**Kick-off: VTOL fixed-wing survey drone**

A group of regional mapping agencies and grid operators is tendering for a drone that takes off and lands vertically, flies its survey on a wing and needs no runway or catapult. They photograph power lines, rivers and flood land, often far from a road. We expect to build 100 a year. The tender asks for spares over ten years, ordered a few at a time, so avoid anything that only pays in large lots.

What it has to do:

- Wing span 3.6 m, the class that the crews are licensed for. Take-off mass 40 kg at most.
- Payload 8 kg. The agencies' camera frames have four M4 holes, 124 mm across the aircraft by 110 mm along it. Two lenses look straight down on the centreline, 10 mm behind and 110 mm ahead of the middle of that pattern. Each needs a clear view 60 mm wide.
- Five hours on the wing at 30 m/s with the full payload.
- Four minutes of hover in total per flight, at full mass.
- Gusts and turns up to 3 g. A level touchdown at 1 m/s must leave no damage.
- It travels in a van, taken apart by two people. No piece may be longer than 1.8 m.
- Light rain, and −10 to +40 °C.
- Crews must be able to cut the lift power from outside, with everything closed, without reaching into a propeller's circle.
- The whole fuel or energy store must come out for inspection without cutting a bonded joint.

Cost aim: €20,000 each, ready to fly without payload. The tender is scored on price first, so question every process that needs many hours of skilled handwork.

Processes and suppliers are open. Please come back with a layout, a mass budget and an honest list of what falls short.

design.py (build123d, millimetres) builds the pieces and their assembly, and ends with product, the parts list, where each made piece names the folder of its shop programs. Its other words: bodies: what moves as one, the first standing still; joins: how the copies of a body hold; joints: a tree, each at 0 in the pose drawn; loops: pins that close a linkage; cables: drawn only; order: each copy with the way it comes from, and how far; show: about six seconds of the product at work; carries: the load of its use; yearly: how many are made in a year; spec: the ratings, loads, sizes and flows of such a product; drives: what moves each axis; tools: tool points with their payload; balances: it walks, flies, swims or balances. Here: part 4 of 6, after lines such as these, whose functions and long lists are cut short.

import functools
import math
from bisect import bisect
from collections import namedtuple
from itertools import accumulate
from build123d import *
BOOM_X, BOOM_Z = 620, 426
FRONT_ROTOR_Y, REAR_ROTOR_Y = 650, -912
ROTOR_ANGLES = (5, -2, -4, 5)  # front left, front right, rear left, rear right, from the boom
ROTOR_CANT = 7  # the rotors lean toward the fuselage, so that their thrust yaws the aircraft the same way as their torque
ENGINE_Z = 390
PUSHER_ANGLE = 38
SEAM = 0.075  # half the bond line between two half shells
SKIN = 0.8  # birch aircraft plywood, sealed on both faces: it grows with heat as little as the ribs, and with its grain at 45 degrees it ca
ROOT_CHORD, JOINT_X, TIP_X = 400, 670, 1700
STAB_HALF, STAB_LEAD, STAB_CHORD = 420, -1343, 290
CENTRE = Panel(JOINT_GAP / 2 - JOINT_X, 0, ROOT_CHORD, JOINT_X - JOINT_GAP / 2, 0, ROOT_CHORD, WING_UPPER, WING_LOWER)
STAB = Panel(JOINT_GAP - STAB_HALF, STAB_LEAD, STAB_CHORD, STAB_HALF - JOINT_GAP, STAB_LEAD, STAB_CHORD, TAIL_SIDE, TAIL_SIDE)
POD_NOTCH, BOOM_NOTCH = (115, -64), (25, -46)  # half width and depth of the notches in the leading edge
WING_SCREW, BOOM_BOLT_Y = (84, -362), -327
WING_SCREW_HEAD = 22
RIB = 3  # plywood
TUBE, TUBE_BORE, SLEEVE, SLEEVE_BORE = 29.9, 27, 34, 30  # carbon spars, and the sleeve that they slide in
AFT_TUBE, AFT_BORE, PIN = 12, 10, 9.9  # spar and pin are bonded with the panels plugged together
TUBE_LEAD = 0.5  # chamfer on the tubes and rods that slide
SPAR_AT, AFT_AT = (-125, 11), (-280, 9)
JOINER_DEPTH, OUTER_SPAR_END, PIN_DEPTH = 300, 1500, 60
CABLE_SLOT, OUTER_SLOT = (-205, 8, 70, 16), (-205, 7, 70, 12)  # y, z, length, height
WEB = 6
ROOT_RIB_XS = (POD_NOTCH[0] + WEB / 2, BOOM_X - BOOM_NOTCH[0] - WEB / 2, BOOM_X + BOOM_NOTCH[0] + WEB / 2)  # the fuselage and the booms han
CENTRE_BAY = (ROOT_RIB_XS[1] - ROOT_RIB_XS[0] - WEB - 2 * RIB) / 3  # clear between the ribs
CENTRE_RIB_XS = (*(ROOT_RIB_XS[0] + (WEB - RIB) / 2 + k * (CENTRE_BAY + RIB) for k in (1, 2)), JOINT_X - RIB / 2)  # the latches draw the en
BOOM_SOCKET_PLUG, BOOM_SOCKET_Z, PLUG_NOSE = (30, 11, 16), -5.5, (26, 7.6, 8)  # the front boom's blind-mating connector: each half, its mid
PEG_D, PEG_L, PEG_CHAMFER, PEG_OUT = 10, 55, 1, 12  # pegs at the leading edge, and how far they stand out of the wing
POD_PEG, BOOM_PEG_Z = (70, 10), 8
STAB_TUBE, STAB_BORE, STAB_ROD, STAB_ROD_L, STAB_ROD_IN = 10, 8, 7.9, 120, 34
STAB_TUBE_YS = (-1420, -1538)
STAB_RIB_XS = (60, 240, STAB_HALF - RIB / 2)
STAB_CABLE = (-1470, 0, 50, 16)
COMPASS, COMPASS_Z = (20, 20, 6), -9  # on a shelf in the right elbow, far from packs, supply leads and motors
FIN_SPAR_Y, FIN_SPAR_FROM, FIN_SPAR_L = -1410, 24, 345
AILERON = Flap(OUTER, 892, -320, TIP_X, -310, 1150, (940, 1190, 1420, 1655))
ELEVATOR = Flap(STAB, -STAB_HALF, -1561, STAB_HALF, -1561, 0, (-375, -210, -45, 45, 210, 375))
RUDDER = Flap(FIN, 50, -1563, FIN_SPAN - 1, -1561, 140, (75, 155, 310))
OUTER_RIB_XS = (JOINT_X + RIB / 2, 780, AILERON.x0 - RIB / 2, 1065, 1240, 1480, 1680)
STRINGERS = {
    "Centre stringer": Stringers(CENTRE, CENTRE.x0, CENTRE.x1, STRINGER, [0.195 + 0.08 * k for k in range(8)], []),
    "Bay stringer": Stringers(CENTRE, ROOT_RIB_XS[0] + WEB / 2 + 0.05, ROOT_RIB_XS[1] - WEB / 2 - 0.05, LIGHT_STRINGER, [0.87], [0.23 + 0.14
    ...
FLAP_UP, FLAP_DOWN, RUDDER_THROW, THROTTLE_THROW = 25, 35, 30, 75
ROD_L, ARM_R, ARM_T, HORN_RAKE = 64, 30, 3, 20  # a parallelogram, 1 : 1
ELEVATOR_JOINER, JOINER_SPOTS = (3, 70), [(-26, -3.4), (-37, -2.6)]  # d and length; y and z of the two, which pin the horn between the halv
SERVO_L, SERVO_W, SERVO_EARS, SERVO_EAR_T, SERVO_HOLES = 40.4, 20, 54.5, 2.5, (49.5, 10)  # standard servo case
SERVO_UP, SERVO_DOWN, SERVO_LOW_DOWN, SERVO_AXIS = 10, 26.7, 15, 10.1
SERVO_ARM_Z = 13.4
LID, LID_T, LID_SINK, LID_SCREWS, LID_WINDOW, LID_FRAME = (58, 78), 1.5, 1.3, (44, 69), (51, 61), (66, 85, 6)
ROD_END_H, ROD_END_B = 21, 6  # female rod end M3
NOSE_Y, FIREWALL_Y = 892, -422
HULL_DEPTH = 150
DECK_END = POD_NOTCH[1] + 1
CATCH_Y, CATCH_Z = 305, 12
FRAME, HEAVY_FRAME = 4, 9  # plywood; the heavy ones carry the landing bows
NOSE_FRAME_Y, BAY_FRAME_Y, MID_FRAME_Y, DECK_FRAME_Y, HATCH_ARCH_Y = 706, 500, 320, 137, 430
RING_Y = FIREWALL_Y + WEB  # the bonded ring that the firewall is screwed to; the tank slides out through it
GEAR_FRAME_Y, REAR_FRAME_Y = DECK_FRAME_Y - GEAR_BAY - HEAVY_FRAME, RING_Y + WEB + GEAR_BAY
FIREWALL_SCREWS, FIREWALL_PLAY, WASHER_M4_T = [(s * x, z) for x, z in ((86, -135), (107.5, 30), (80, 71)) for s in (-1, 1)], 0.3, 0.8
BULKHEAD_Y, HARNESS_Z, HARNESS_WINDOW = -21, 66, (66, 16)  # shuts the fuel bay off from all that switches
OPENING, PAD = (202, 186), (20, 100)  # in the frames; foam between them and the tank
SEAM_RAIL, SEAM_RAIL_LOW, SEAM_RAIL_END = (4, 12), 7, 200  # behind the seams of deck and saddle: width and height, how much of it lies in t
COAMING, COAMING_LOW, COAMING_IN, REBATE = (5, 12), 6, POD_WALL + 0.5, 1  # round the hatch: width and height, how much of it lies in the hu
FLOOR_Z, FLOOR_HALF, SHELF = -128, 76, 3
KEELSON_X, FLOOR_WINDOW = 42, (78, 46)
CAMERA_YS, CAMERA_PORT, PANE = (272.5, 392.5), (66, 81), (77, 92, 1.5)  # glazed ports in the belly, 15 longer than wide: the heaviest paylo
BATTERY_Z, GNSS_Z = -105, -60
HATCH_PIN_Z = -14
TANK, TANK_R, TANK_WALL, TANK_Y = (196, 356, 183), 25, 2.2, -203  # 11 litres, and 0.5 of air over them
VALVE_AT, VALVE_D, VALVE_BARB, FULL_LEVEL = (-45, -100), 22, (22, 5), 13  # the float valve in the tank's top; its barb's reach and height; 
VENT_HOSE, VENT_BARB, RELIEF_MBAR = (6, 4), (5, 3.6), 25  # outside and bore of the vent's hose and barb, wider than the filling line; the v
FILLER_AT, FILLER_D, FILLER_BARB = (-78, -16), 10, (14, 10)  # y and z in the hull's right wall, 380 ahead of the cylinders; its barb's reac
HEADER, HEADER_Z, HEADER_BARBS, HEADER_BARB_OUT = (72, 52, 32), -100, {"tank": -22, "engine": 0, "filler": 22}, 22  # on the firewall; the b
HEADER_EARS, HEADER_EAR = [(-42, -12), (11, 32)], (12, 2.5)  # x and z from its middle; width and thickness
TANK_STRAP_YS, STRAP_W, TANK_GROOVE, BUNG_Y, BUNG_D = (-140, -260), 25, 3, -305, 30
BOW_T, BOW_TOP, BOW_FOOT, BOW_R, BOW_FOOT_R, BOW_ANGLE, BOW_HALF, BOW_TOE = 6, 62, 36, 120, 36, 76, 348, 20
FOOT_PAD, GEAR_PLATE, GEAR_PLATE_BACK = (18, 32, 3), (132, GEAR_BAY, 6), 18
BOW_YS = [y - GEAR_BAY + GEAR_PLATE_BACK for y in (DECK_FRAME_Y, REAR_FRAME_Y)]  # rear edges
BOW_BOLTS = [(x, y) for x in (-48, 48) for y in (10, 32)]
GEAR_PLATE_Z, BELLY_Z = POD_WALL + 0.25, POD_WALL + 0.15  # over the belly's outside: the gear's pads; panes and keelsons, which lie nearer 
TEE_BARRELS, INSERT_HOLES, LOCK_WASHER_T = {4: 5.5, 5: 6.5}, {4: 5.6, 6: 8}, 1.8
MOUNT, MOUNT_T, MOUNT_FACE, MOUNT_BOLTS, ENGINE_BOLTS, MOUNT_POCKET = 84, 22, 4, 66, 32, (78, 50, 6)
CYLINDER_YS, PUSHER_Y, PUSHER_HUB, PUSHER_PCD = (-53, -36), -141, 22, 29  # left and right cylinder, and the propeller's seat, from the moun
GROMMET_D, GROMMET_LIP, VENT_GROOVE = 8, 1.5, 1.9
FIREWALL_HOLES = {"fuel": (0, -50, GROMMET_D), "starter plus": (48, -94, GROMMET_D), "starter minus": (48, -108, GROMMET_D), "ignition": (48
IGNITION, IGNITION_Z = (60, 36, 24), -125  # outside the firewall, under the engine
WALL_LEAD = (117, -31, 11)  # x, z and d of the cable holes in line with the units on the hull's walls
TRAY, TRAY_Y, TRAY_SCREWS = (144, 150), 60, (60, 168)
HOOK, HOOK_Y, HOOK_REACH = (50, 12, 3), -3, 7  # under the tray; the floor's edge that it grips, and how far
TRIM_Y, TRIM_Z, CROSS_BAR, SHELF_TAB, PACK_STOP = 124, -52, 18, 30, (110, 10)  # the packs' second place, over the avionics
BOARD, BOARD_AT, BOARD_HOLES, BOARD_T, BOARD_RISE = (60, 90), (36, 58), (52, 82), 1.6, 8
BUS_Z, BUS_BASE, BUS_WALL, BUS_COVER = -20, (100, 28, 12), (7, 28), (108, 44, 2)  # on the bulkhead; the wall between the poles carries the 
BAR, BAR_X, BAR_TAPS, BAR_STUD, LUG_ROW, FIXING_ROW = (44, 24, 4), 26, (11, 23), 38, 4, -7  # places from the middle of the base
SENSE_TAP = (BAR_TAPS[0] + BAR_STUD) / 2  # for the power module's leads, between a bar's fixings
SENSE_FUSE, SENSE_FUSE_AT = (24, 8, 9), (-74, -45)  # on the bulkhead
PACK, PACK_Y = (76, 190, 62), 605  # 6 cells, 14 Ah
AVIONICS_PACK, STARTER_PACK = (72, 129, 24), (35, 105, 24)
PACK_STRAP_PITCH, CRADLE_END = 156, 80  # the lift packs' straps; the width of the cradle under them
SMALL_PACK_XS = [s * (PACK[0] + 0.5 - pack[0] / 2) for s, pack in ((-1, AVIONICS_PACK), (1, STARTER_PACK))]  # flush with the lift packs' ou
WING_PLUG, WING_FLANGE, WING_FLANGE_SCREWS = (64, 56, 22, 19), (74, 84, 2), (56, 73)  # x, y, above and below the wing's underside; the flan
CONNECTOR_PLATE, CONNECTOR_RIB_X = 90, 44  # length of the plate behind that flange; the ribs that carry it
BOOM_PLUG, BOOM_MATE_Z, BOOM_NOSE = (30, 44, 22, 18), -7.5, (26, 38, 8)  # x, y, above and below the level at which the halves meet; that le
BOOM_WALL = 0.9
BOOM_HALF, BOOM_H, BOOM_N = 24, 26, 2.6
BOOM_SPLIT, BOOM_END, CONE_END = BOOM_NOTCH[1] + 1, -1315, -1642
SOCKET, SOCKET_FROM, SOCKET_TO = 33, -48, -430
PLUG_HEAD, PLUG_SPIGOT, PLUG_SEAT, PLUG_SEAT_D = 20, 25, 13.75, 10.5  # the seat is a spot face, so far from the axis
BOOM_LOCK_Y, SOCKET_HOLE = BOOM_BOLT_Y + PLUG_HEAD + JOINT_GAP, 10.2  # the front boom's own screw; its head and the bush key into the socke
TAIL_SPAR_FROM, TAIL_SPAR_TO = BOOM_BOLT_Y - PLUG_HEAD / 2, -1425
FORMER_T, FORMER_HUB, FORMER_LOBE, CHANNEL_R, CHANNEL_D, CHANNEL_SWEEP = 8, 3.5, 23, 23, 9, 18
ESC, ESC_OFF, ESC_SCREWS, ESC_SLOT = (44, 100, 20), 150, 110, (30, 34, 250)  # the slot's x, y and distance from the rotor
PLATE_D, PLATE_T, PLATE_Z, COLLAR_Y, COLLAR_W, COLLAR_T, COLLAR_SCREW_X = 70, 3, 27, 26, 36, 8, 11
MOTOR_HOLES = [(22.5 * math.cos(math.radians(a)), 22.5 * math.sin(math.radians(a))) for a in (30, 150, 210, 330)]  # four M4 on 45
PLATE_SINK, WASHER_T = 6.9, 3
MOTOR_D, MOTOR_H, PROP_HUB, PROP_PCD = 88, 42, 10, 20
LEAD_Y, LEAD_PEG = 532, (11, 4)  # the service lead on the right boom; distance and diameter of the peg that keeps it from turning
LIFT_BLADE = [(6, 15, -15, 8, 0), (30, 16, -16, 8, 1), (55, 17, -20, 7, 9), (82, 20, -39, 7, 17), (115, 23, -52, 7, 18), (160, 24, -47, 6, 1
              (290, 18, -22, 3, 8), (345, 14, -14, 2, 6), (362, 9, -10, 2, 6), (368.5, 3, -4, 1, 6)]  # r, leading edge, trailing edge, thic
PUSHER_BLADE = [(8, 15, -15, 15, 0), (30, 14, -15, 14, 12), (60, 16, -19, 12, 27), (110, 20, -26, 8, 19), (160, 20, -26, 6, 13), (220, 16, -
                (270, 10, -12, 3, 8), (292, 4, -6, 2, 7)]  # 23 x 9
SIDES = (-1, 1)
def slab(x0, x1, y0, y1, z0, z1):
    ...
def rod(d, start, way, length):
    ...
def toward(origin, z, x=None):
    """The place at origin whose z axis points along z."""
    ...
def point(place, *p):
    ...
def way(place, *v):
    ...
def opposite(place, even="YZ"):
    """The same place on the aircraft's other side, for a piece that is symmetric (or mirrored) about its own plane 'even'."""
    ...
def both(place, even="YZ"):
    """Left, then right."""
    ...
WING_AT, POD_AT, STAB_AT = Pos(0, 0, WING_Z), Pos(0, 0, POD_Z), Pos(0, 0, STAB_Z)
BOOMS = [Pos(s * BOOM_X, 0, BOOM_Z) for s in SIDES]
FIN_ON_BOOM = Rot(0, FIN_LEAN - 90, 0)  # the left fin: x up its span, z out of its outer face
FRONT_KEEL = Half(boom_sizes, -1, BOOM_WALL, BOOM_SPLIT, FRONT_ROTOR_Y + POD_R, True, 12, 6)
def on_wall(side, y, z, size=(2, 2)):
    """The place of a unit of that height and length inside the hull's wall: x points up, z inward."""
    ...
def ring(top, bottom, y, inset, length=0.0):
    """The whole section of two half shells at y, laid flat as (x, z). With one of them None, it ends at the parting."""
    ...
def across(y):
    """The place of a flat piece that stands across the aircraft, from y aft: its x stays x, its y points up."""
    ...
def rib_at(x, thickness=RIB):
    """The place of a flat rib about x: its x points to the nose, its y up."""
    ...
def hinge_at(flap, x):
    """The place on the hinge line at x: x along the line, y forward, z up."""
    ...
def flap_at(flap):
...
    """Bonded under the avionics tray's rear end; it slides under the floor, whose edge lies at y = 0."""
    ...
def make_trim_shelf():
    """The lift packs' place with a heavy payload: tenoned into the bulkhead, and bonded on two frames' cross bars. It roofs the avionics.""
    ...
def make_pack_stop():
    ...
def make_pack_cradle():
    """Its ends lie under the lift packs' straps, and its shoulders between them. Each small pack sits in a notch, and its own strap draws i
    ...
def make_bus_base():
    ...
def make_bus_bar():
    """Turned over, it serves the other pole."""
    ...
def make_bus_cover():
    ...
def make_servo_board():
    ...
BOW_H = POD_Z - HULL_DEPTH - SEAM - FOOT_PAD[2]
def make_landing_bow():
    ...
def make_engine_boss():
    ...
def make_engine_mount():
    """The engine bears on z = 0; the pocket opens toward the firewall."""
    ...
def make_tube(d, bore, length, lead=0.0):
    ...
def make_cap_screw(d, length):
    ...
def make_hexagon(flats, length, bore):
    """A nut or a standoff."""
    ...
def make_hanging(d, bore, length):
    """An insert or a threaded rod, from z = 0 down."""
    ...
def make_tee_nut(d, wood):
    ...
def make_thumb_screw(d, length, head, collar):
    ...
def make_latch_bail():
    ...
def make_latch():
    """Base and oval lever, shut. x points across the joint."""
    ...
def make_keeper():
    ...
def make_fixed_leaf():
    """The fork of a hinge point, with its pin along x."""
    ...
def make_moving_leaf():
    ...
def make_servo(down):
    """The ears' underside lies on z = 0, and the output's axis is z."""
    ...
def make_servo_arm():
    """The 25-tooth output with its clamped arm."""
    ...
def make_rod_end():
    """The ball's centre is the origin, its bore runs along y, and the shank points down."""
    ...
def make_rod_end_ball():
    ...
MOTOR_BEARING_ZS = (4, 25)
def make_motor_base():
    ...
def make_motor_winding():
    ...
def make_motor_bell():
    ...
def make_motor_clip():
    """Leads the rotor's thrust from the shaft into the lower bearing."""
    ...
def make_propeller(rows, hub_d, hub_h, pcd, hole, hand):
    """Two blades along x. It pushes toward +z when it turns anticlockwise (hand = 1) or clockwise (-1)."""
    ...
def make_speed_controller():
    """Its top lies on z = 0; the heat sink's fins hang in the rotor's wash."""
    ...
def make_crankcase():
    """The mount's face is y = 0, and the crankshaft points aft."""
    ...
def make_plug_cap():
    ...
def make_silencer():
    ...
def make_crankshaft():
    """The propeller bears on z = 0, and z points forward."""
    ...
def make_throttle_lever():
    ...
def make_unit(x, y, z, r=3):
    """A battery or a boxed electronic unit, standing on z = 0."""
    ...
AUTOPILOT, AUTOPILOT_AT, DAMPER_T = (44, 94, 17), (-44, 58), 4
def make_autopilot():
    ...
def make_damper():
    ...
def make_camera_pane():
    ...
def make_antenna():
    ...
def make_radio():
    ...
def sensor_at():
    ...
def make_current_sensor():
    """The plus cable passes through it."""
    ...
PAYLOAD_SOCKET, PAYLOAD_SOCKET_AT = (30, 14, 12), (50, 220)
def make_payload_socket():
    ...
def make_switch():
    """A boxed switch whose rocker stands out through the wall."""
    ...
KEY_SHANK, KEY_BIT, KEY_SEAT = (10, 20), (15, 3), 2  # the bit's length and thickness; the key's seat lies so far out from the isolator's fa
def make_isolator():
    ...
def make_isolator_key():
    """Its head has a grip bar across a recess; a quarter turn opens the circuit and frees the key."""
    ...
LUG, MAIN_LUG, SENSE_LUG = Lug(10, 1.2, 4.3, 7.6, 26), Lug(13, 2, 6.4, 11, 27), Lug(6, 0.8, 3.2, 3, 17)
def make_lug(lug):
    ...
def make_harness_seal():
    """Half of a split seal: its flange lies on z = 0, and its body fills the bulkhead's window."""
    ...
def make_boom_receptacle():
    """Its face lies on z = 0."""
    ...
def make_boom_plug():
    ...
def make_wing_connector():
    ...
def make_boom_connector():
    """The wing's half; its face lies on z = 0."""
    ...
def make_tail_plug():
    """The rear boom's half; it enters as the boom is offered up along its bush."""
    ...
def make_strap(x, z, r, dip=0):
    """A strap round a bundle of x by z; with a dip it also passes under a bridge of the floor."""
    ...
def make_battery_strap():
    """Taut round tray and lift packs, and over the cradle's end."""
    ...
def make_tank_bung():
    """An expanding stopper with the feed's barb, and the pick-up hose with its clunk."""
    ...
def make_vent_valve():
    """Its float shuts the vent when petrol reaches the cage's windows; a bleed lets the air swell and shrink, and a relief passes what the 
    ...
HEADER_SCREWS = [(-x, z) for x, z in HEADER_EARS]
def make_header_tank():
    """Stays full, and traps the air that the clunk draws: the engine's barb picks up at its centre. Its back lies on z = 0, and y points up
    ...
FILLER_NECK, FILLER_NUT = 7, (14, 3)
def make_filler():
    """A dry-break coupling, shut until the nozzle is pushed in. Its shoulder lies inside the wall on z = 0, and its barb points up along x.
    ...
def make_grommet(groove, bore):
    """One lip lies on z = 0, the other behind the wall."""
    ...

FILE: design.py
def make_slot_grommet():
    """Edges the opening in a boom's keel, through which a speed controller's leads pass."""
    def wall(grow):
        outer, inner = (ring(None, FRONT_KEEL._replace(sizes=lambda y: (BOOM_HALF + g, BOOM_H + g, BOOM_N, 0)), 0, 0) for g in (grow, -BOOM_WALL - grow))
        return extrude(across(0) * (outer - inner), ESC_SLOT[1], both=True)

    def rim(outside, inside):
        return extrude(RectangleRounded(ESC_SLOT[0] + 2 * outside, ESC_SLOT[1] + 2 * outside, 6 + outside)
                       - RectangleRounded(ESC_SLOT[0] + 2 * inside, ESC_SLOT[1] + 2 * inside, 6 + inside), -2 * BOOM_H)

    return (wall(1) & rim(0.8, -1.2)) - (wall(0.1) & rim(2, 0))


def make_pitot():
    with BuildPart() as pitot:
        add([rod(6, (0, 0, -40), (0, 0, 1), 39.8 + BATTERY_Z - PITOT_HOLE.position.Z), rod(11, (0, -25, -40), (0, 1, 0), 70), rod(5, (0, 0, -40), (0, 1, 0), 130)])
        add(rod(2, (0, 100, -40), (0, 1, 0), 31), mode=Mode.SUBTRACT)
    return pitot.part


LEAD_BARB = -1.2


def make_service_lead():
    """A stiff sleeved lead that leaves the boom through a pegged snap-in elbow, hangs beside it below the rotor, and ends in a capped plug."""
    start, along = Vector(0, 18, 12), Vector(-0.95, 0.28, 0.14).normalized()
    with BuildPart() as lead:
        add([rod(7.9, (0, 0, -3), (0, 0, 1), 8), rod(13, (0, 0, 0.7), (0, 0, 1), 17), Solid.make_cone(4.6, 3.5, 2, Plane((0, 0, LEAD_BARB), z_dir=(0, 0, -1)))])
        add([slab(-LEAD_PEG[0] - 4, 0, -4, 4, 0.7, 4), rod(LEAD_PEG[1] - 0.1, (-LEAD_PEG[0], 0, -2), (0, 0, 1), 4), rod(10, (0, 0, start.Z), (0, 1, 0), start.Y)])
        add([rod(22, start - along * 8, along, 44), rod(30, start + along * 32, along, 38)])
    return lead.part


# ================================================================ where each copy lies; left comes before right
X, Y, Z = Vector(1, 0, 0), Vector(0, 1, 0), Vector(0, 0, 1)
LEFT_FIN = BOOMS[0] * FIN_ON_BOOM
ENGINE_AT = Pos(0, MOUNT_Y, ENGINE_Z)
ROTOR_YS = (FRONT_ROTOR_Y, FRONT_ROTOR_Y, REAR_ROTOR_Y, REAR_ROTOR_Y)
ROTOR_NAMES = ("front left rotor", "front right rotor", "rear left rotor", "rear right rotor")
ROTOR_HANDS = (1, -1, -1, 1)
ROTOR_BOOMS = BOOMS * 2
CANTS = [boom * Rot(0, -s * ROTOR_CANT, 0) for boom, s in zip(ROTOR_BOOMS, SIDES * 2)]
MOTORS = [cant * Pos(0, y, PLATE_Z + PLATE_T) for cant, y in zip(CANTS, ROTOR_YS)]
BELLS = [motor * Rot(0, 0, 90 + angle) for motor, angle in zip(MOTORS, ROTOR_ANGLES)]
CRANK = ENGINE_AT * Pos(0, PUSHER_Y, 0) * Rot(0, -PUSHER_ANGLE, 0) * Rot(-90, 0, 0)
FLIP = Rot(180, 0, 0)
TRAY_AT = POD_AT * Pos(0, TRAY_Y, FLOOR_Z)
TRAY_TOP, PACK_TOP, BAR_TOP = FLOOR_Z + SHELF, BATTERY_Z + PACK[2], BUS_BASE[2] + BAR[2]
BOARD_TOP = TRAY_TOP + BOARD_RISE + BOARD_T
BUS = POD_AT * toward((0, BULKHEAD_Y + SHELF + 0.02, BUS_Z), Y, -X)
PACK_LEAD_X, RADIO_Y = SMALL_PACK_XS[1], 462
STARTER, STARTER_Y, FUSE, FUSE_Y = (28, 40, 14), 222, (26, 50, 14), 420  # on the hull's right wall, under the hatch
SUPPLY_R, SUPPLY_ANGLE, SIGNAL_ANGLE, SERVICE_AT = 22.3, 48, 38, (111, 21.5)  # where the leads run round a boom's spar
JOINT_PLUG = (30, 20, 8)
FORMER_YS = [[200, *esc_screw_ys(FRONT_ROTOR_Y)], [*esc_screw_ys(REAR_ROTOR_Y), -1010, -1280]]
SOCKET_FORMER_YS = (SOCKET_FROM - 2, SOCKET_TO + 2 + FORMER_T)
FRONT_SPAR = (BOOM_LOCK_Y + PLUG_HEAD / 2, FRONT_ROTOR_Y + COLLAR_Y + COLLAR_T / 2 + 2)
AFT_PIN_L = PIN_DEPTH + 120

Linkage = namedtuple("Linkage", "name hinge surface lid servo arm ends leaves travel")


def pushrod(arm, axis, horn_pin):
    """The two rod ends' places, from the servo's arm to the horn."""
    a, b = point(arm, ARM_R, 0, SERVO_ARM_Z + ARM_T + ROD_END_B / 2), horn_pin + axis * (ROD_END_B / 2)
    return [toward(p, p - q, axis.cross(p - q)) for p, q in ((a, b), (b, a))]


def linkage(name, flap, panel_at, droop, up, down, other_side=False):
    """The places of one control surface and its drive; droop is how far it hangs."""
    hinge, surface, lid = (panel_at * p for p in (hinge_at(flap, flap.link), flap_at(flap) * Rot(droop, 0, 0), lid_at(flap)))
    axis, servo = way(hinge, 1, 0, 0), lid * SERVO_ON_LID
    arm = toward(servo.position, axis, way(surface, 0, *HORN_PIN))
    ends = pushrod(arm, axis, point(surface, ARM_T / 2, *HORN_PIN))
    leaves = [(panel_at * hinge_at(flap, x), surface * place) for x, place in zip(flap.hinges, hinge_seats(flap))]
    if other_side:
        hinge, surface, leaves = opposite(hinge), opposite(surface), [(opposite(fixed), opposite(moving)) for fixed, moving in leaves]
        lid, servo, arm, ends = opposite(lid, "XZ"), opposite(servo, "XZ"), opposite(arm, "XZ"), [opposite(p) for p in ends]
    return Linkage(name, hinge, surface, lid, servo, arm, ends, leaves, [-up - droop, down - droop])


def throttle_linkage():
    servo = POD_AT * THROTTLE_SERVO_AT
    arm = servo * Rot(0, 0, -90)
    spindle = Pos(ROD_L, 0, 0) * arm
    ends = pushrod(arm, -Y, point(spindle, ARM_R, 0, SERVO_ARM_Z + ARM_T))
    return Linkage("throttle", toward(spindle.position, Z, -Y), spindle, None, servo, arm, ends, [], [-THROTTLE_THROW / 2, THROTTLE_THROW / 2])


LINKS = [linkage("left aileron", AILERON, WING_AT, 0, FLAP_UP, FLAP_DOWN, True), linkage("right aileron", AILERON, WING_AT, FLAP_DOWN, FLAP_UP, FLAP_DOWN),
         linkage("elevator", ELEVATOR, STAB_AT, FLAP_DOWN, FLAP_UP, FLAP_DOWN), linkage("left rudder", RUDDER, LEFT_FIN, 0, RUDDER_THROW, RUDDER_THROW),
         linkage("right rudder", RUDDER, LEFT_FIN, 0, RUDDER_THROW, RUDDER_THROW, True), throttle_linkage()]
FLAPS = LINKS[:5]
ROD_ENDS = [end for link in LINKS for end in link.ends]
LATCHES = [p for at, seats in ((WING_AT, WING_LATCHES), (STAB_AT, STAB_LATCHES)) for side in (0, 1) for s in seats for p in [both(at * s, "XZ")[side]]]
KEEPERS = [p for at, seats in ((WING_AT, WING_KEEPERS), (STAB_AT, STAB_KEEPERS)) for side in (0, 1) for s in seats for p in [both(at * s, "XZ")[side]]]
BOOM_CONNECTORS = [WING_AT * Pos(s * BOOM_X, CABLE_SLOT[0], BOOM_MATE_Z) for s in SIDES]
BOWS = [Pos(0, y, BOW_H + FOOT_PAD[2]) for y in BOW_YS]
MOUNT_SEATS = [ENGINE_AT * toward((x, 0, z), -Y) for x, z in MOUNT_HOLES]
LUGS = [BUS * Pos(s * x, LUG_ROW, BAR_TOP) for s in SIDES for x in BAR_TAPS]
MAIN_LUGS = [BUS * Pos(s * BAR_STUD, LUG_ROW, BAR_TOP) * Rot(0, 0, turn) for s, turn in zip(SIDES, (0, -90))]  # minus points up, plus to the left wall
SENSE_LUGS = [BUS * Pos(s * SENSE_TAP, FIXING_ROW, BAR_TOP) * Rot(0, 0, -135) for s in SIDES]
FIREWALL_SEATS = [POD_AT * toward((x, FIREWALL_Y, z), -Y) for x, z in FIREWALL_SCREWS]


def sides(x, y, z, at=Location()):
    return [at * Pos(s * x, y, z) for s in SIDES]


def lying(x, yz, at, length):
    """Left and right tubes along the span, from x outward."""
    return [at * toward((x0, *yz), X) for x0 in (-x - length, x)]


def on_each(places, spots, z=0.0):
    return [place * Pos(x, y, z) for place in places for x, y in spots]


def circle_of_four(pcd):
    return [(i * pcd / 8 ** 0.5, j * pcd / 8 ** 0.5) for i in SIDES for j in SIDES]


def on_firewall(x, z):
    return POD_AT * toward((x, FIREWALL_Y + WEB + 0.02, z), Y, X)


def through_firewall(hole):
    x, z, _ = FIREWALL_HOLES[hole]
    return POD_AT * toward((x, FIREWALL_Y, z), -Y)


def round_spar(angle, r, y):
    return r * math.cos(math.radians(angle)), y, r * math.sin(math.radians(angle))


AT = {
    # fuselage
    **{name: [POD_AT] for name in ("Hull", "Hatch", "Deck", "Saddle", "Left wing seat", "Right wing seat", "Seam gutter", "Seam gasket")},
    **{name: [POD_AT * across(y + FRAME)] for name, y in (("Nose frame", NOSE_FRAME_Y), ("Bay frame", BAY_FRAME_Y), ("Mid frame", MID_FRAME_Y), ("Hatch former", HATCH_FORMER_Y), ("Hatch arch", HATCH_ARCH_Y))},
    **{name: [POD_AT * across(y + HEAVY_FRAME)] for name, y in (("Deck frame", DECK_FRAME_Y), ("Gear frame", GEAR_FRAME_Y), ("Rear frame", REAR_FRAME_Y))},
    "Firewall ring": [POD_AT * across(RING_Y + WEB)],
    "Firewall washer": FIREWALL_SEATS,
    "Firewall screw": [place * Pos(0, 0, WASHER_M4_T) for place in FIREWALL_SEATS],
    "Wing frame": [POD_AT * across(DECK_END + WEB)],
    "Bulkhead": [POD_AT * across(BULKHEAD_Y + SHELF)],
    "Harness seal": [POD_AT * toward((0, BULKHEAD_Y + SHELF, HARNESS_Z), Y, s * X) for s in SIDES],
    "Seam rail": [POD_AT * Pos(0, 0, SEAM_RAIL[1] - SEAM_RAIL_LOW) * Rot(0, 180, 0), POD_AT * Pos(0, 0, -SEAM_RAIL_LOW)],
    "Camera pane": [POD_AT * Pos(0, y, BELLY_Z - HULL_DEPTH - SEAM) for y in CAMERA_YS],
    "Firewall": [POD_AT * across(FIREWALL_Y + WEB)],
    "Floor": [POD_AT * Pos(0, 0, FLOOR_Z - SHELF)],
    **{f"Keelson {where}": [POD_AT * Pos(0, y, FLOOR_Z - SHELF) * rib_at(s * KEELSON_X, FRAME) for s in SIDES] for where, (y, _) in KEELSON_BAYS.items()},
    "Battery tray": [POD_AT * Pos(0, 0, BATTERY_Z - SHELF)],
    "Antenna shelf": [POD_AT * Pos(0, NOSE_FRAME_Y, GNSS_Z - SHELF)],
    "Hatch rail": both(POD_AT * Pos(RIM_X, CATCH_Y, 0), "XZ"),
    "Hatch coaming": [POD_AT * Pos(0, 0, -COAMING_LOW)],
    "Rim gasket": [POD_AT * Pos(0, 0, 0.3)],
    "Rail insert": both(POD_AT * toward((RIM_X + rail_face(CATCH_Z) - 0.6, CATCH_Y, CATCH_Z), X)),
    "Hatch screw": [POD_AT * place for place in CATCHES],
    "Hatch pin": [POD_AT * toward((0, HATCH_FORMER_Y + FRAME, HATCH_PIN_Z), -Y)],
    "Seat insert": sides(*WING_SCREW, WING_INSERT_Z, POD_AT),
    "Wing screw": sides(*WING_SCREW, WING_SCREW_SEAT, WING_AT),
    "Landing bow": BOWS,
    "Foot pad": [pad * FLIP for y in BOW_YS for pad in sides(BOW_HALF - BOW_TOE / 2, y + BOW_FOOT / 2, FOOT_PAD[2])],
    "Gear pad": [bow * place for bow in BOWS for place in (Pos(0, 0, GEAR_PLATE_Z + GEAR_PLATE[2]) * Rot(0, 180, 0), Pos(0, 0, GEAR_PLATE_Z))],
    "Gear plate": [bow * Pos(0, 0, GEAR_PLATE_Z + GEAR_PLATE[2] + 0.05) for bow in BOWS],
    "Gear bolt": [place * FLIP for place in on_each(BOWS, BOW_BOLTS, -BOW_T - LOCK_WASHER_T)],
    "Lock washer M5": [place * FLIP for place in on_each(BOWS, BOW_BOLTS, -BOW_T)] + MOUNT_SEATS,
    "Tee nut M5": [place * FLIP for place in on_each(BOWS, BOW_BOLTS, GEAR_PLATE_Z + 2 * GEAR_PLATE[2] + 0.05) + [on_firewall(x, CRANK_Z + z) for x, z in MOUNT_HOLES]],
    "Tank": [POD_AT * Pos(0, TANK_Y, TANK_Z)],
    "Tank bung": [POD_AT * Pos(0, BUNG_Y, FLOOR_Z + TANK[2])],
    "Vent valve": [POD_AT * Pos(*VALVE_AT, FLOOR_Z + TANK[2])],
    "Tank strap": [POD_AT * Pos(0, 0, TANK_Z) * across(y) for y in TANK_STRAP_YS],

    "Tank pad": [POD_AT * toward((s * TANK[0] / 2, y, TANK_Z), s * X, Y) for y in (REAR_FRAME_Y + PAD[0] / 2 - 2, DECK_END + WEB / 2) for s in SIDES],
    "Header tank": [on_firewall(0, HEADER_Z) * Rot(0, 0, 180)],
    "Filler": [POD_AT * FILLER_ON_WALL],
    "Filler nut": [POD_AT * FILLER_ON_WALL * OUTSIDE * Pos(0, 0, 0.02)],
    "Grommet": [through_firewall(hole) for hole in FIREWALL_HOLES],
    "Vent grommet": [POD_AT * VENT_HOLE * Pos(0, 0, 0.3)],
    # engine
    "Engine boss": [Pos(0, 0, ENGINE_Z) * across(FIREWALL_Y)],
    "Engine mount": [ENGINE_AT * Rot(-90, 0, 0)],
    "Mount bolt": [place * Pos(0, 0, LOCK_WASHER_T) for place in MOUNT_SEATS],
    "Engine screw": on_each([ENGINE_AT * Rot(-90, 0, 0)], ENGINE_HOLES, MOUNT_FACE),
    "Crankcase": [ENGINE_AT],
    "Crankshaft": [CRANK],
    "Throttle lever": [LINKS[5].surface],
    "Plug cap": [ENGINE_AT * Pos(s * 94, y, 0) * Rot(0, 0, 90 - 90 * s) for s, y in zip(SIDES, CYLINDER_YS)],
    "Silencer": [ENGINE_AT * Pos(s * 55, y, -34) for s, y in zip(SIDES, CYLINDER_YS)],
    "Pusher propeller": [CRANK * Pos(0, 0, -PUSHER_HUB)],
    "Pusher washer": [CRANK * Pos(0, 0, -PUSHER_HUB - WASHER_T)],
    "Pusher bolt": [place * FLIP for place in on_each([CRANK], circle_of_four(PUSHER_PCD), -PUSHER_HUB - WASHER_T)],
    "Ignition module": [POD_AT * toward((0, FIREWALL_Y - 0.02, IGNITION_Z), -Y, X)],
    "Starter controller": [POD_AT * on_wall(1, STARTER_Y, WALL_LEAD[1], STARTER)],
    "Starter fuse": [POD_AT * on_wall(1, FUSE_Y, WALL_LEAD[1], FUSE)],
    # supply and avionics
    "Lift battery": sides(PACK[0] / 2 + 0.5, PACK_Y, BATTERY_Z, POD_AT),
    "Pack cradle": [POD_AT * Pos(0, PACK_Y, PACK_TOP)],
    "Battery strap": [POD_AT * Pos(0, 0, (PACK_TOP + BATTERY_Z - SHELF) / 2) * across(PACK_Y + s * PACK_STRAP_PITCH / 2) for s in SIDES],
    "Pack strap": [POD_AT * Pos(0, 0, (PACK_TOP + STARTER_PACK[2] + BATTERY_Z - SHELF) / 2) * across(PACK_Y)],
    **{name: [POD_AT * Pos(x, PACK_Y, PACK_TOP)] for name, x in zip(("Avionics battery", "Starter battery"), SMALL_PACK_XS)},
    "Isolator": [POD_AT * ISOLATOR_AT],
    "Isolator key": [POD_AT * ISOLATOR_AT * Pos(0, 0, -KEY_SEAT) * FLIP],
    "Avionics tray": [TRAY_AT],
    "Tray hook": [POD_AT * Pos(0, HOOK_Y, FLOOR_Z)],
    "Trim shelf": [POD_AT * Pos(0, 0, TRIM_Z - SHELF)],
    "Pack stop": [POD_AT * Pos(0, 0, TRIM_Z + 0.02) * across(y + FRAME / 2) for y in PACK_STOP_YS],
    "Payload socket": [POD_AT * Pos(*PAYLOAD_SOCKET_AT, TRIM_Z - SHELF) * FLIP],
    "Board post": on_each([POD_AT * Pos(*BOARD_AT)], BOARD_SCREW_HOLES, TRAY_TOP),
    "Post screw": [p * FLIP for p in on_each([POD_AT * Pos(*BOARD_AT)], BOARD_SCREW_HOLES, FLOOR_Z)] + on_each([POD_AT * Pos(*BOARD_AT)], BOARD_SCREW_HOLES, BOARD_TOP),
    "Sense screw": [lug * Pos(0, 0, SENSE_LUG.thick) for lug in SENSE_LUGS],
    "Tee nut M4": on_each([POD_AT], FLOOR_NUTS, FLOOR_Z - SHELF) + on_each([POD_AT], BALLAST_NUTS, BATTERY_Z - SHELF) + [place * Pos(0, 0, -2 * WEB) for place in FIREWALL_SEATS],
    "Screw M4": on_each(MOTORS, MOTOR_HOLES, -PLATE_T),
    "Servo board": [POD_AT * Pos(*BOARD_AT, BOARD_TOP - BOARD_T)],
    "Damper": [POD_AT * Pos(*AUTOPILOT_AT, TRAY_TOP)],
    "Autopilot": [POD_AT * Pos(*AUTOPILOT_AT, TRAY_TOP + DAMPER_T)],
    "Bus base": [BUS],
    "Bus bar": [BUS * Pos(0, 0, BUS_BASE[2]), BUS * Pos(0, 0, BAR_TOP) * Rot(0, 180, 0)],
    "Bus nut": [BUS * Pos(s * BAR_STUD, LUG_ROW, BUS_BASE[2] - 5.2) for s in SIDES],
    "Bus bolt": [lug * Pos(0, 0, MAIN_LUG.thick) for lug in MAIN_LUGS],
    "Bus cover": [BUS * Pos(0, 0, BUS_WALL[1])],
    "Lug": LUGS,
    "Main lug": MAIN_LUGS,
    "Sense lug": SENSE_LUGS,
    "Sense fuse": [POD_AT * toward((SENSE_FUSE_AT[0], BULKHEAD_Y + SHELF + 0.02, SENSE_FUSE_AT[1]), Y, X)],
    "Current sensor": [POD_AT * sensor_at()],
    "Avionics switch": [POD_AT * SWITCH_AT],
    "Switch screw": [POD_AT * seat for seat in SWITCH_SEATS],
    "Radio": [POD_AT * Pos(0, RADIO_Y, FLOOR_Z)],
    "Satellite receiver": [POD_AT * Pos(0, NOSE_FRAME_Y + 46, GNSS_Z)],
    "Compass": [STAB_AT * Pos(STAB_HALF + 3 + COMPASS[0] / 2, STAB_CABLE[0], COMPASS_Z + 0.02)],
    "Pitot tube": [POD_AT * Pos(PITOT_HOLE.position)],
    "Wing connector": [WING_AT * CONNECTOR_AT * Pos(0, 0, -WING_FLANGE[2])],
    "Boom connector": BOOM_CONNECTORS,
    "Tail plug": BOOM_CONNECTORS,
    "Joint plug": sides(JOINT_X + 3, CABLE_SLOT[0], CABLE_SLOT[1] - CABLE_SLOT[3] / 2 + 0.05, WING_AT) + [STAB_AT * Pos(3 - STAB_HALF, STAB_CABLE[0], 0.05 - STAB_CABLE[3] / 2)],
    "Boom receptacle": [WING_AT * toward((s * BOOM_X, BOOM_NOTCH[1], BOOM_SOCKET_Z), Y, X) for s in SIDES],
    "Boom plug": [WING_AT * toward((s * BOOM_X, BOOM_SPLIT, BOOM_SOCKET_Z), Y, X) for s in SIDES],
    "Slot grommet": [boom * Pos(0, toward_wing(y, ESC_SLOT[2]), 0) for boom, y in zip(ROTOR_BOOMS, ROTOR_YS)],
    "Service lead": [BOOMS[1] * LEAD_HOLE],
    # wing
    **{name: [WING_AT] for name in ("Centre skin upper", "Centre skin lower", "Left skin upper", "Left skin lower", "Right skin upper", "Right skin lower", "Left tip", "Right tip",
                                    "Left servo frame", "Right servo frame")},
    "Spar sleeve": [WING_AT * toward((CENTRE.x0, *SPAR_AT), X)],
    "Aft tube": [WING_AT * toward((CENTRE.x0, *AFT_AT), X)],
    "Root rib": [WING_AT * rib_at(s * x, WEB) for x in ROOT_RIB_XS for s in SIDES],
    "Centre rib": [WING_AT * rib_at(s * x) for x in CENTRE_RIB_XS for s in SIDES],
    "Connector rib": [WING_AT * rib_at(s * CONNECTOR_RIB_X) for s in SIDES],
    "Connector plate": [WING_AT * CONNECTOR_PLATE_AT],
    "Connector seat": sides(BOOM_X, 0, 0, WING_AT),
    **{f"Wing rib {letter}": [WING_AT * rib_at(s * x) for s in SIDES] for letter, x in zip("ABCDEFG", OUTER_RIB_XS)},
    **{f"Pod web {where}": [WING_AT * across(y)] for where, y in zip(("front", "rear"), POD_WEB_YS)},
    **{name: stringer_places(name) for name in STRINGERS},
    "Centre nose strip": centre_noses("centre strip", [k * (CENTRE_BAY + RIB) for k in range(3)]),
    "Centre nose cap": centre_noses("centre cap"),
    "Joint nose cap": centre_noses("joint cap"),
    **{f"Left nose {kind}": [opposite(WING_AT * nose_at(f"outer {kind}"))] for kind in ("strip", "cap")},
    **{f"Right nose {kind}": [WING_AT * nose_at(f"outer {kind}")] for kind in ("strip", "cap")},
    **{f"Boom web {where}": [WING_AT * Pos(s * BOOM_X, 0, 0) * across(y) for s in SIDES] for where, y in zip(("front", "rear"), BOOM_WEB_YS)},
    "Peg": [WING_AT * toward((s * x, y + PEG_OUT - PEG_L, z), Y) for x, y, z in ((POD_PEG[0], POD_NOTCH[1], POD_PEG[1]), (BOOM_X, BOOM_NOTCH[1], BOOM_PEG_Z)) for s in SIDES],
    "Wing screw block": sides(WING_SCREW[0], 0, 0, WING_AT),
    "Boom bolt block": sides(BOOM_X, 0, 0, WING_AT),
    "Boom bush": sides(BOOM_X, BOOM_BOLT_Y, BOOM_BOLT_SEAT, WING_AT),
    "Wing spar": lying(JOINT_X - JOINER_DEPTH, SPAR_AT, WING_AT, OUTER_SPAR_END - JOINT_X + JOINER_DEPTH),
    "Wing pin": lying(JOINT_X - PIN_DEPTH, AFT_AT, WING_AT, AFT_PIN_L),
    "Aileron spar": [opposite(WING_AT * hinge_spar_at(AILERON) * Pos(0, 0, RIB), "XY"), WING_AT * hinge_spar_at(AILERON)],
    "Latch": LATCHES,
    "Latch bail": LATCHES,
    "Keeper": KEEPERS,
    "Latch pad": [place * Pos(0, 0, -SKIN - 0.08) for place in LATCHES + KEEPERS[:4]],
    "Small screw": [place * Pos(0, 0, 1) for place in latch_holes(LATCHES + KEEPERS)] + [place * FLIP for place in on_each([link.lid for link in FLAPS], LID_HOLES, -LID_T) + on_each(BOOM_CONNECTORS, BOOM_FLANGE_HOLES)],
    # booms and lift drives
    "Left boom top": BOOMS[:1],
    "Right boom top": BOOMS[1:],
    **{name: BOOMS for name in ("Front boom keel", "Rear boom top", "Rear boom keel", "Hump block", "Saddle block", "Connector cradle")},
    "Front spar": [boom * toward((0, FRONT_SPAR[0], 0), Y) for boom in BOOMS],
    "Tail spar": [boom * toward((0, TAIL_SPAR_TO, 0), Y) for boom in BOOMS],
    "Spar plug": [boom * toward((0, y, 0), along, X) for y, along in ((FRONT_SPAR[0], Y), (TAIL_SPAR_FROM, -Y)) for boom in BOOMS],
    **{f"{where} seam strip": [boom * toward((s * BOOM_STRIP_X, y, 0), Y, s * X) for boom in BOOMS for s in SIDES] for where, (y, _) in BOOM_STRIP_YS.items()},
    "Boom lock screw": [boom * Pos(0, BOOM_LOCK_Y, -PLUG_SEAT) * FLIP for boom in BOOMS],
    "Boom socket": [boom * across(SOCKET_FROM) for boom in BOOMS],
    "Boom former": [boom * across(y + FORMER_T / 2) for ys in FORMER_YS for boom in BOOMS for y in ys],
    "Socket former": [boom * across(y) for boom in BOOMS for y in SOCKET_FORMER_YS],
    "Lock washer M6": sides(BOOM_X, BOOM_BOLT_Y, BOOM_BOLT_SEAT, WING_AT),
    "Boom bolt": sides(BOOM_X, BOOM_BOLT_Y, BOOM_BOLT_SEAT + LOCK_WASHER_T, WING_AT),
    "Motor collar": [cant * across(y + s * COLLAR_Y + COLLAR_T / 2) for cant, y in zip(CANTS, ROTOR_YS) for s in SIDES],
    "Motor plate": [motor * Pos(0, 0, -PLATE_T) for motor in MOTORS],
    "Plate screw": on_each(MOTORS, PLATE_SCREWS, -0.1),
    "Motor base": MOTORS,
    "Motor winding": MOTORS,
    "Motor bearing": [motor * Pos(0, 0, z) for motor in MOTORS for z in MOTOR_BEARING_ZS],
    "Motor bell": BELLS,
    "Motor clip": BELLS,
    "Anticlockwise propeller": [bell * Pos(0, 0, MOTOR_H) for bell, hand in zip(BELLS, ROTOR_HANDS) if hand > 0],
    "Clockwise propeller": [bell * Pos(0, 0, MOTOR_H) for bell, hand in zip(BELLS, ROTOR_HANDS) if hand < 0],
    "Propeller cap": [bell * Pos(0, 0, MOTOR_H + PROP_HUB) for bell in BELLS],
    "Propeller screw": on_each(BELLS, circle_of_four(PROP_PCD), MOTOR_H + PROP_HUB + WASHER_T),
    "Speed controller": [boom * Pos(0, toward_wing(y, ESC_OFF), -BOOM_H - SEAM) for boom, y in zip(ROTOR_BOOMS, ROTOR_YS)],
    # tail
    **{name: [LEFT_FIN] for name in ("Left fin", "Left fin top", "Left elbow")},
    **{name: [opposite(LEFT_FIN)] for name in ("Right fin", "Right fin top", "Right elbow")},
    "Fin spar": both(LEFT_FIN * toward((FIN_SPAR_FROM + 0.1, FIN_SPAR_Y, 0), X)),
    **{name: [STAB_AT] for name in ("Stab skin upper", "Stab skin lower", "Stab servo frame")},
    "Stab tube": [STAB_AT * toward((STAB.x0, y, 0), X) for y in STAB_TUBE_YS],
    "Stab rod": [lying(STAB_HALF + STAB_ROD_IN - STAB_ROD_L - 0.1, (y, 0), STAB_AT, STAB_ROD_L)[side] for side in (0, 1) for y in STAB_TUBE_YS],
    "Stab rib": [STAB_AT * rib_at(s * x) for x in STAB_RIB_XS for s in SIDES],
    "Elevator spar": [STAB_AT * hinge_spar_at(ELEVATOR)],
    **{f"Stab nose {kind}": [STAB_AT * nose_at(f"stab {kind}")] for kind in ("strip", "cap")},
    # control surfaces
    **{name: [LINKS[k].surface] for name, k in (("Left aileron", 0), ("Right aileron", 1), ("Left elevator", 2), ("Right elevator", 2), ("Left rudder", 3), ("Right rudder", 4))},
    "Elevator joiner": [LINKS[2].surface * toward((-ELEVATOR_JOINER[1] / 2, y, z), X) for y, z in JOINER_SPOTS],
    "Horn": [link.surface * rib_at(0) for link in FLAPS],
    "Fixed leaf": [pair[0] for link in FLAPS for pair in link.leaves],
    "Moving leaf": [pair[1] for link in FLAPS for pair in link.leaves],
    "Hinge block": [pair[0] for link in FLAPS[:3] for pair in link.leaves],
    "Servo hatch": [link.lid for link in FLAPS],
    "Servo": [LINKS[k].servo for k in (0, 1, 2, 5)],
    "Servo arm": [LINKS[k].arm for k in (0, 1, 2, 5)],
    "Low servo": [LINKS[k].servo for k in (3, 4)],
    "Low servo arm": [LINKS[k].arm for k in (3, 4)],
    "Rod end": ROD_ENDS,
    "Rod end ball": ROD_ENDS,
    "Jam nut": [end * Pos(0, 0, -ROD_END_H) * FLIP for end in ROD_ENDS],
    "Pushrod": [link.ends[0] * Pos(0, 0, 20 - ROD_L / 2) for link in LINKS],
    "Link screw": [toward(end.position + way(link.arm, 0, 0, ROD_END_B / 2), way(link.arm, 0, 0, 1)) for link in LINKS for end in link.ends],
}
AT["Screw M4"] = [place * FLIP for place in AT["Screw M4"]] + [lug * Pos(0, 0, LUG.thick) for lug in LUGS] + sides(TRAY_SCREWS[0] / 2, TRAY_SCREWS[1], TRAY_TOP, POD_AT)
AT["Tapping screw"] = (on_each([link.servo for link in LINKS], SERVO_EAR_HOLES, SERVO_EAR_T)
                       + [p * FLIP for p in on_each(AT["Speed controller"], [(0, s * ESC_SCREWS / 2) for s in SIDES], -2.5)]
                       + on_each(AT["Bus bar"][:1], [(s * x, y) for s in SIDES for x, y in BAR_FIXINGS], BAR[2]) + on_each(AT["Bus cover"], COVER_SCREWS, BUS_COVER[2])
                       + on_each(AT["Header tank"], HEADER_SCREWS, HEADER_EAR[1]) + [p * FLIP for p in on_each(AT["Wing connector"], WING_FLANGE_HOLES)])


def copies(name, piece):
    return [place * piece for place in AT[name]]


if __name__ == "__main__":
    assembly = Compound(children=[
        *copies("Hull", make_hull()),  # Hull
        *copies("Hatch", make_hatch()),  # Hatch
        *copies("Deck", make_deck()),  # Deck
        *copies("Saddle", make_saddle()),  # Saddle
        *copies("Centre skin upper", make_centre_skin_upper()),  # Centre skin upper
        *copies("Centre skin lower", make_centre_skin_lower()),  # Centre skin lower
        *copies("Left skin upper", make_left_skin_upper()),  # Left skin upper
        *copies("Left skin lower", make_left_skin_lower()),  # Left skin lower
        *copies("Right skin upper", make_right_skin_upper()),  # Right skin upper
        *copies("Right skin lower", make_right_skin_lower()),  # Right skin lower
        *copies("Stab skin upper", make_stab_skin_upper()),  # Stab skin upper
        *copies("Stab skin lower", make_stab_skin_lower()),  # Stab skin lower
        *copies("Left boom top", make_left_boom_top()),  # Left boom top
        *copies("Right boom top", make_right_boom_top()),  # Right boom top
        *copies("Front boom keel", make_front_boom_keel()),  # Front boom keel
        *copies("Rear boom top", make_rear_boom_top()),  # Rear boom top
        *copies("Rear boom keel", make_rear_boom_keel()),  # Rear boom keel
        *copies("Left tip", make_left_tip()),  # Left tip
        *copies("Right tip", make_right_tip()),  # Right tip
        *copies("Left fin", make_left_fin()),  # Left fin
        *copies("Right fin", make_right_fin()),  # Right fin
        *copies("Left fin top", make_left_fin_top()),  # Left fin top
        *copies("Right fin top", make_right_fin_top()),  # Right fin top
        *copies("Left elbow", make_left_elbow()),  # Left elbow
        *copies("Right elbow", make_right_elbow()),  # Right elbow
        *copies("Servo hatch", make_servo_hatch()),  # Servo hatch
        *copies("Wing screw block", make_wing_screw_block()),  # Wing screw block
        *copies("Boom bolt block", make_boom_bolt_block()),  # Boom bolt block
        *copies("Left aileron", make_left_aileron()),  # Left aileron
        *copies("Right aileron", make_right_aileron()),  # Right aileron
        *copies("Left elevator", make_left_elevator()),  # Left elevator
        *copies("Right elevator", make_right_elevator()),  # Right elevator
        *copies("Left rudder", make_left_rudder()),  # Left rudder
        *copies("Right rudder", make_right_rudder()),  # Right rudder
        *copies("Nose frame", make_nose_frame()),  # Nose frame
        *copies("Bay frame", make_bay_frame()),  # Bay frame
        *copies("Mid frame", make_mid_frame()),  # Mid frame
        *copies("Deck frame", make_deck_frame()),  # Deck frame
        *copies("Gear frame", make_gear_frame()),  # Gear frame
        *copies("Wing frame", make_wing_frame()),  # Wing frame
        *copies("Rear frame", make_rear_frame()),  # Rear frame
        *copies("Firewall ring", make_firewall_ring()),  # Firewall ring
        *copies("Bulkhead", make_bulkhead()),  # Bulkhead
        *copies("Hatch former", make_hatch_former()),  # Hatch former
        *copies("Hatch arch", make_hatch_arch()),  # Hatch arch
        *copies("Floor", make_floor()),  # Floor
        *copies("Battery tray", make_battery_tray()),  # Battery tray
        *copies("Antenna shelf", make_antenna_shelf()),  # Antenna shelf
        *copies("Gear plate", make_gear_plate()),  # Gear plate
        *copies("Gear pad", make_gear_pad()),  # Gear pad
        *copies("Avionics tray", make_avionics_tray()),  # Avionics tray
        *copies("Centre rib", make_centre_rib()),  # Centre rib
        *copies("Root rib", make_root_rib()),  # Root rib
        *copies("Connector rib", make_connector_rib()),  # Connector rib
        *copies("Connector plate", make_connector_plate()),  # Connector plate
        *copies("Trim shelf", make_trim_shelf()),  # Trim shelf
        *copies("Pack stop", make_pack_stop()),  # Pack stop
        *copies("Pack cradle", make_pack_cradle()),  # Pack cradle
        *copies("Stab rib", make_stab_rib()),  # Stab rib
        *copies("Aileron spar", make_aileron_spar()),  # Aileron spar
        *copies("Elevator spar", make_elevator_spar()),  # Elevator spar
        *copies("Firewall", make_firewall()),  # Firewall
        *copies("Engine boss", make_engine_boss()),  # Engine boss
        *copies("Keelson rear", make_keelson("rear")),  # Keelson rear
        *copies("Keelson tank", make_keelson("tank")),  # Keelson tank
        *copies("Keelson middle", make_keelson("middle")),  # Keelson middle
        *copies("Keelson front", make_keelson("front")),  # Keelson front
        *copies("Keelson bay", make_keelson("bay")),  # Keelson bay
        *copies("Wing rib A", make_wing_rib(0)),  # Wing rib A
        *copies("Wing rib B", make_wing_rib(1)),  # Wing rib B
        *copies("Wing rib C", make_wing_rib(2)),  # Wing rib C
        *copies("Wing rib D", make_wing_rib(3)),  # Wing rib D
        *copies("Wing rib E", make_wing_rib(4)),  # Wing rib E
        *copies("Wing rib F", make_wing_rib(5)),  # Wing rib F
        *copies("Wing rib G", make_wing_rib(6)),  # Wing rib G
        *copies("Pod web front", make_pod_web(0)),  # Pod web front
        *copies("Boom web front", make_boom_web(0)),  # Boom web front
        *copies("Pod web rear", make_pod_web(1)),  # Pod web rear
        *copies("Boom web rear", make_boom_web(1)),  # Boom web rear
        *copies("Centre stringer", make_stringer("Centre stringer")),  # Centre stringer
        *copies("Bay stringer", make_stringer("Bay stringer")),  # Bay stringer
        *copies("Outer stringer", make_stringer("Outer stringer")),  # Outer stringer
        *copies("Long stringer", make_stringer("Long stringer")),  # Long stringer
        *copies("Root stringer", make_stringer("Root stringer")),  # Root stringer
        *copies("Tip stringer", make_stringer("Tip stringer")),  # Tip stringer
        *copies("Stab stringer", make_stringer("Stab stringer")),  # Stab stringer
        *copies("Centre nose strip", make_nose("centre strip")),  # Centre nose strip
        *copies("Left nose strip", make_left_nose("outer strip")),  # Left nose strip
        *copies("Right nose strip", make_nose("outer strip")),  # Right nose strip
        *copies("Stab nose strip", make_nose("stab strip")),  # Stab nose strip
        *copies("Centre nose cap", make_nose("centre cap")),  # Centre nose cap
        *copies("Joint nose cap", make_nose("joint cap")),  # Joint nose cap
        *copies("Left nose cap", make_left_nose("outer cap")),  # Left nose cap

        *copies("Right nose cap", make_nose("outer cap")),  # Right nose cap
        *copies("Stab nose cap", make_nose("stab cap")),  # Stab nose cap
        *copies("Front seam strip", make_boom_strip("Front")),  # Front seam strip
        *copies("Middle seam strip", make_boom_strip("Middle")),  # Middle seam strip
        *copies("Tail seam strip", make_boom_strip("Tail")),  # Tail seam strip
        *copies("Seam rail", make_seam_rail()),  # Seam rail
        *copies("Hinge block", make_hinge_block()),  # Hinge block
        *copies("Left wing seat", make_left_wing_seat()),  # Left wing seat
        *copies("Right wing seat", make_right_wing_seat()),  # Right wing seat
        *copies("Hatch rail", make_hatch_rail()),  # Hatch rail
        *copies("Hatch coaming", make_hatch_coaming()),  # Hatch coaming
        *copies("Seam gutter", make_seam_gutter()),  # Seam gutter
        *copies("Latch pad", make_latch_pad()),  # Latch pad
        *copies("Left servo frame", make_left_servo_frame()),  # Left servo frame
        *copies("Right servo frame", make_right_servo_frame()),  # Right servo frame
        *copies("Stab servo frame", make_stab_servo_frame()),  # Stab servo frame
        *copies("Boom former", make_boom_former()),  # Boom former
        *copies("Socket former", make_socket_former()),  # Socket former
        *copies("Hump block", make_hump_block()),  # Hump block
        *copies("Saddle block", make_saddle_block()),  # Saddle block
        *copies("Connector seat", make_connector_seat()),  # Connector seat
        *copies("Connector cradle", make_connector_cradle()),  # Connector cradle
        *copies("Bus base", make_bus_base()),  # Bus base
        *copies("Tray hook", make_tray_hook()),  # Tray hook
        *copies("Landing bow", make_landing_bow()),  # Landing bow
        *copies("Engine mount", make_engine_mount()),  # Engine mount
        *copies("Peg", make_peg()),  # Peg
        *copies("Spar plug", make_spar_plug()),  # Spar plug
        *copies("Boom bush", make_boom_bush()),  # Boom bush
        *copies("Motor collar", make_motor_collar()),  # Motor collar
        *copies("Motor plate", make_motor_plate()),  # Motor plate
        *copies("Propeller cap", make_propeller_cap()),  # Propeller cap
        *copies("Pusher washer", make_pusher_washer()),  # Pusher washer
        *copies("Horn", make_horn()),  # Horn
        *copies("Bus bar", make_bus_bar()),  # Bus bar
        *copies("Bus cover", make_bus_cover()),  # Bus cover
        *copies("Tank", make_tank()),  # Tank
        *copies("Damper", make_damper()),  # Damper
        *copies("Servo board", make_servo_board()),  # Servo board
        *copies("Spar sleeve", make_tube(SLEEVE, SLEEVE_BORE, 2 * CENTRE.x1)),  # Spar sleeve
        *copies("Aft tube", make_tube(AFT_TUBE, AFT_BORE, 2 * CENTRE.x1)),  # Aft tube
        *copies("Boom socket", make_boom_socket()),  # Boom socket
        *copies("Wing spar", make_tube(TUBE, TUBE_BORE, OUTER_SPAR_END - JOINT_X + JOINER_DEPTH, TUBE_LEAD)),  # Wing spar
        *copies("Wing pin", make_tube(PIN, 0, AFT_PIN_L, TUBE_LEAD)),  # Wing pin
        *copies("Front spar", make_tube(TUBE, TUBE_BORE, FRONT_SPAR[1] - FRONT_SPAR[0])),  # Front spar
        *copies("Tail spar", make_tube(TUBE, TUBE_BORE, TAIL_SPAR_FROM - TAIL_SPAR_TO)),  # Tail spar
        *copies("Fin spar", make_tube(AFT_TUBE, AFT_BORE, FIN_SPAR_L)),  # Fin spar
        *copies("Stab tube", make_tube(STAB_TUBE, STAB_BORE, 2 * STAB.x1)),  # Stab tube
        *copies("Stab rod", make_tube(STAB_ROD, 0, STAB_ROD_L, TUBE_LEAD)),  # Stab rod
        *copies("Elevator joiner", make_tube(ELEVATOR_JOINER[0], 0, ELEVATOR_JOINER[1])),  # Elevator joiner
        *copies("Motor base", make_motor_base()),  # Motor base
        *copies("Motor winding", make_motor_winding()),  # Motor winding
        *copies("Motor bearing", make_tube(22, 10, 6)),  # Motor bearing
        *copies("Motor bell", make_motor_bell()),  # Motor bell
        *copies("Motor clip", make_motor_clip()),  # Motor clip
        *copies("Anticlockwise propeller", make_propeller(LIFT_BLADE, 34, PROP_HUB, PROP_PCD, 3.2, 1)),  # Anticlockwise propeller
        *copies("Clockwise propeller", make_propeller(LIFT_BLADE, 34, PROP_HUB, PROP_PCD, 3.2, -1)),  # Clockwise propeller
        *copies("Speed controller", make_speed_controller()),  # Speed controller
        *copies("Crankcase", make_crankcase()),  # Crankcase
        *copies("Crankshaft", make_crankshaft()),  # Crankshaft
        *copies("Throttle lever", make_throttle_lever()),  # Throttle lever
        *copies("Plug cap", make_plug_cap()),  # Plug cap
        *copies("Silencer", make_silencer()),  # Silencer
        *copies("Pusher propeller", make_propeller(PUSHER_BLADE, 41, PUSHER_HUB, PUSHER_PCD, 5.2, -1)),  # Pusher propeller
        *copies("Ignition module", make_unit(*IGNITION)),  # Ignition module
        *copies("Starter controller", make_unit(*STARTER)),  # Starter controller
        *copies("Starter fuse", make_unit(*FUSE)),  # Starter fuse
        *copies("Tank bung", make_tank_bung()),  # Tank bung
        *copies("Vent valve", make_vent_valve()),  # Vent valve
        *copies("Header tank", make_header_tank()),  # Header tank
        *copies("Tank pad", make_unit(*PAD, (OPENING[0] - TANK[0]) / 2, 1)),  # Tank pad
        *copies("Filler", make_filler()),  # Filler
        *copies("Filler nut", make_hexagon(*FILLER_NUT, FILLER_D)),  # Filler nut
        *copies("Grommet", make_grommet(WEB, 5)),  # Grommet
        *copies("Vent grommet", make_grommet(VENT_GROOVE, VENT_HOSE[0])),  # Vent grommet
        *copies("Slot grommet", make_slot_grommet()),  # Slot grommet
        *copies("Harness seal", make_harness_seal()),  # Harness seal
        *copies("Rim gasket", make_rim_gasket()),  # Rim gasket
        *copies("Seam gasket", make_seam_gasket()),  # Seam gasket
        *copies("Camera pane", make_camera_pane()),  # Camera pane
        *copies("Boom receptacle", make_boom_receptacle()),  # Boom receptacle
        *copies("Boom plug", make_boom_plug()),  # Boom plug
        *copies("Payload socket", make_payload_socket()),  # Payload socket
        *copies("Foot pad", make_unit(*FOOT_PAD)),  # Foot pad
        *copies("Tank strap", make_strap(TANK[0] - 2 * TANK_GROOVE, TANK[2] - 2 * TANK_GROOVE, TANK_R - TANK_GROOVE, TANK_GROOVE + SHELF)),  # Tank strap
        *copies("Lift battery", make_unit(*PACK)),  # Lift battery
        *copies("Battery strap", make_battery_strap()),  # Battery strap
        *copies("Pack strap", make_strap(2 * PACK[0] + 1, PACK[2] + STARTER_PACK[2] + SHELF, 0.1)),  # Pack strap
        *copies("Avionics battery", make_unit(*AVIONICS_PACK)),  # Avionics battery
        *copies("Starter battery", make_unit(*STARTER_PACK)),  # Starter battery
        *copies("Isolator", make_isolator()),  # Isolator
        *copies("Isolator key", make_isolator_key()),  # Isolator key
        *copies("Autopilot", make_autopilot()),  # Autopilot
        *copies("Lug", make_lug(LUG)),  # Lug
        *copies("Main lug", make_lug(MAIN_LUG)),  # Main lug
        *copies("Sense lug", make_lug(SENSE_LUG)),  # Sense lug
        *copies("Sense fuse", make_unit(*SENSE_FUSE, 2)),  # Sense fuse
        *copies("Current sensor", make_current_sensor()),  # Current sensor
        *copies("Avionics switch", make_switch()),  # Avionics switch
        *copies("Radio", make_radio()),  # Radio
        *copies("Satellite receiver", make_antenna()),  # Satellite receiver
        *copies("Compass", make_unit(*COMPASS, 2)),  # Compass
        *copies("Pitot tube", make_pitot()),  # Pitot tube
        *copies("Wing connector", make_wing_connector()),  # Wing connector
        *copies("Boom connector", make_boom_connector()),  # Boom connector
        *copies("Tail plug", make_tail_plug()),  # Tail plug
        *copies("Joint plug", make_unit(*JOINT_PLUG, 1)),  # Joint plug
        *copies("Service lead", make_service_lead()),  # Service lead
        *copies("Servo", make_servo(SERVO_DOWN)),  # Servo
        *copies("Servo arm", make_servo_arm()),  # Servo arm
        *copies("Low servo", make_servo(SERVO_LOW_DOWN)),  # Low servo
        *copies("Low servo arm", make_servo_arm()),  # Low servo arm
        *copies("Rod end", make_rod_end()),  # Rod end
        *copies("Rod end ball", make_rod_end_ball()),  # Rod end ball
        *copies("Pushrod", make_hanging(3, 0, 40)),  # Pushrod
        *copies("Jam nut", make_hexagon(5.5, 2.4, 3)),  # Jam nut
        *copies("Fixed leaf", make_fixed_leaf()),  # Fixed leaf
        *copies("Moving leaf", make_moving_leaf()),  # Moving leaf
        *copies("Latch", make_latch()),  # Latch
        *copies("Latch bail", make_latch_bail()),  # Latch bail
        *copies("Keeper", make_keeper()),  # Keeper
        *copies("Wing screw", make_thumb_screw(6, 25, WING_SCREW_HEAD, 2)),  # Wing screw
        *copies("Hatch screw", make_thumb_screw(4, 10, 13, 5)),  # Hatch screw
        *copies("Seat insert", make_hanging(INSERT_HOLES[6] + 0.06, 6, 12.7)),  # Seat insert
        *copies("Rail insert", make_hanging(INSERT_HOLES[4] + 0.06, 4, 8.1)),  # Rail insert
        *copies("Hatch pin", make_tube(6, 0, 12)),  # Hatch pin
        *copies("Tee nut M4", make_tee_nut(4, SHELF)),  # Tee nut M4
        *copies("Tee nut M5", make_tee_nut(5, WEB)),  # Tee nut M5
        *copies("Board post", make_hexagon(5.5, BOARD_RISE, 3)),  # Board post
        *copies("Gear bolt", make_cap_screw(5, 25)),  # Gear bolt
        *copies("Firewall screw", make_cap_screw(4, 16)),  # Firewall screw
        *copies("Firewall washer", make_tube(9, 4.3, WASHER_M4_T)),  # Firewall washer
        *copies("Lock washer M5", make_tube(9, 5.4, LOCK_WASHER_T)),  # Lock washer M5
        *copies("Lock washer M6", make_tube(10.8, 6.5, LOCK_WASHER_T)),  # Lock washer M6
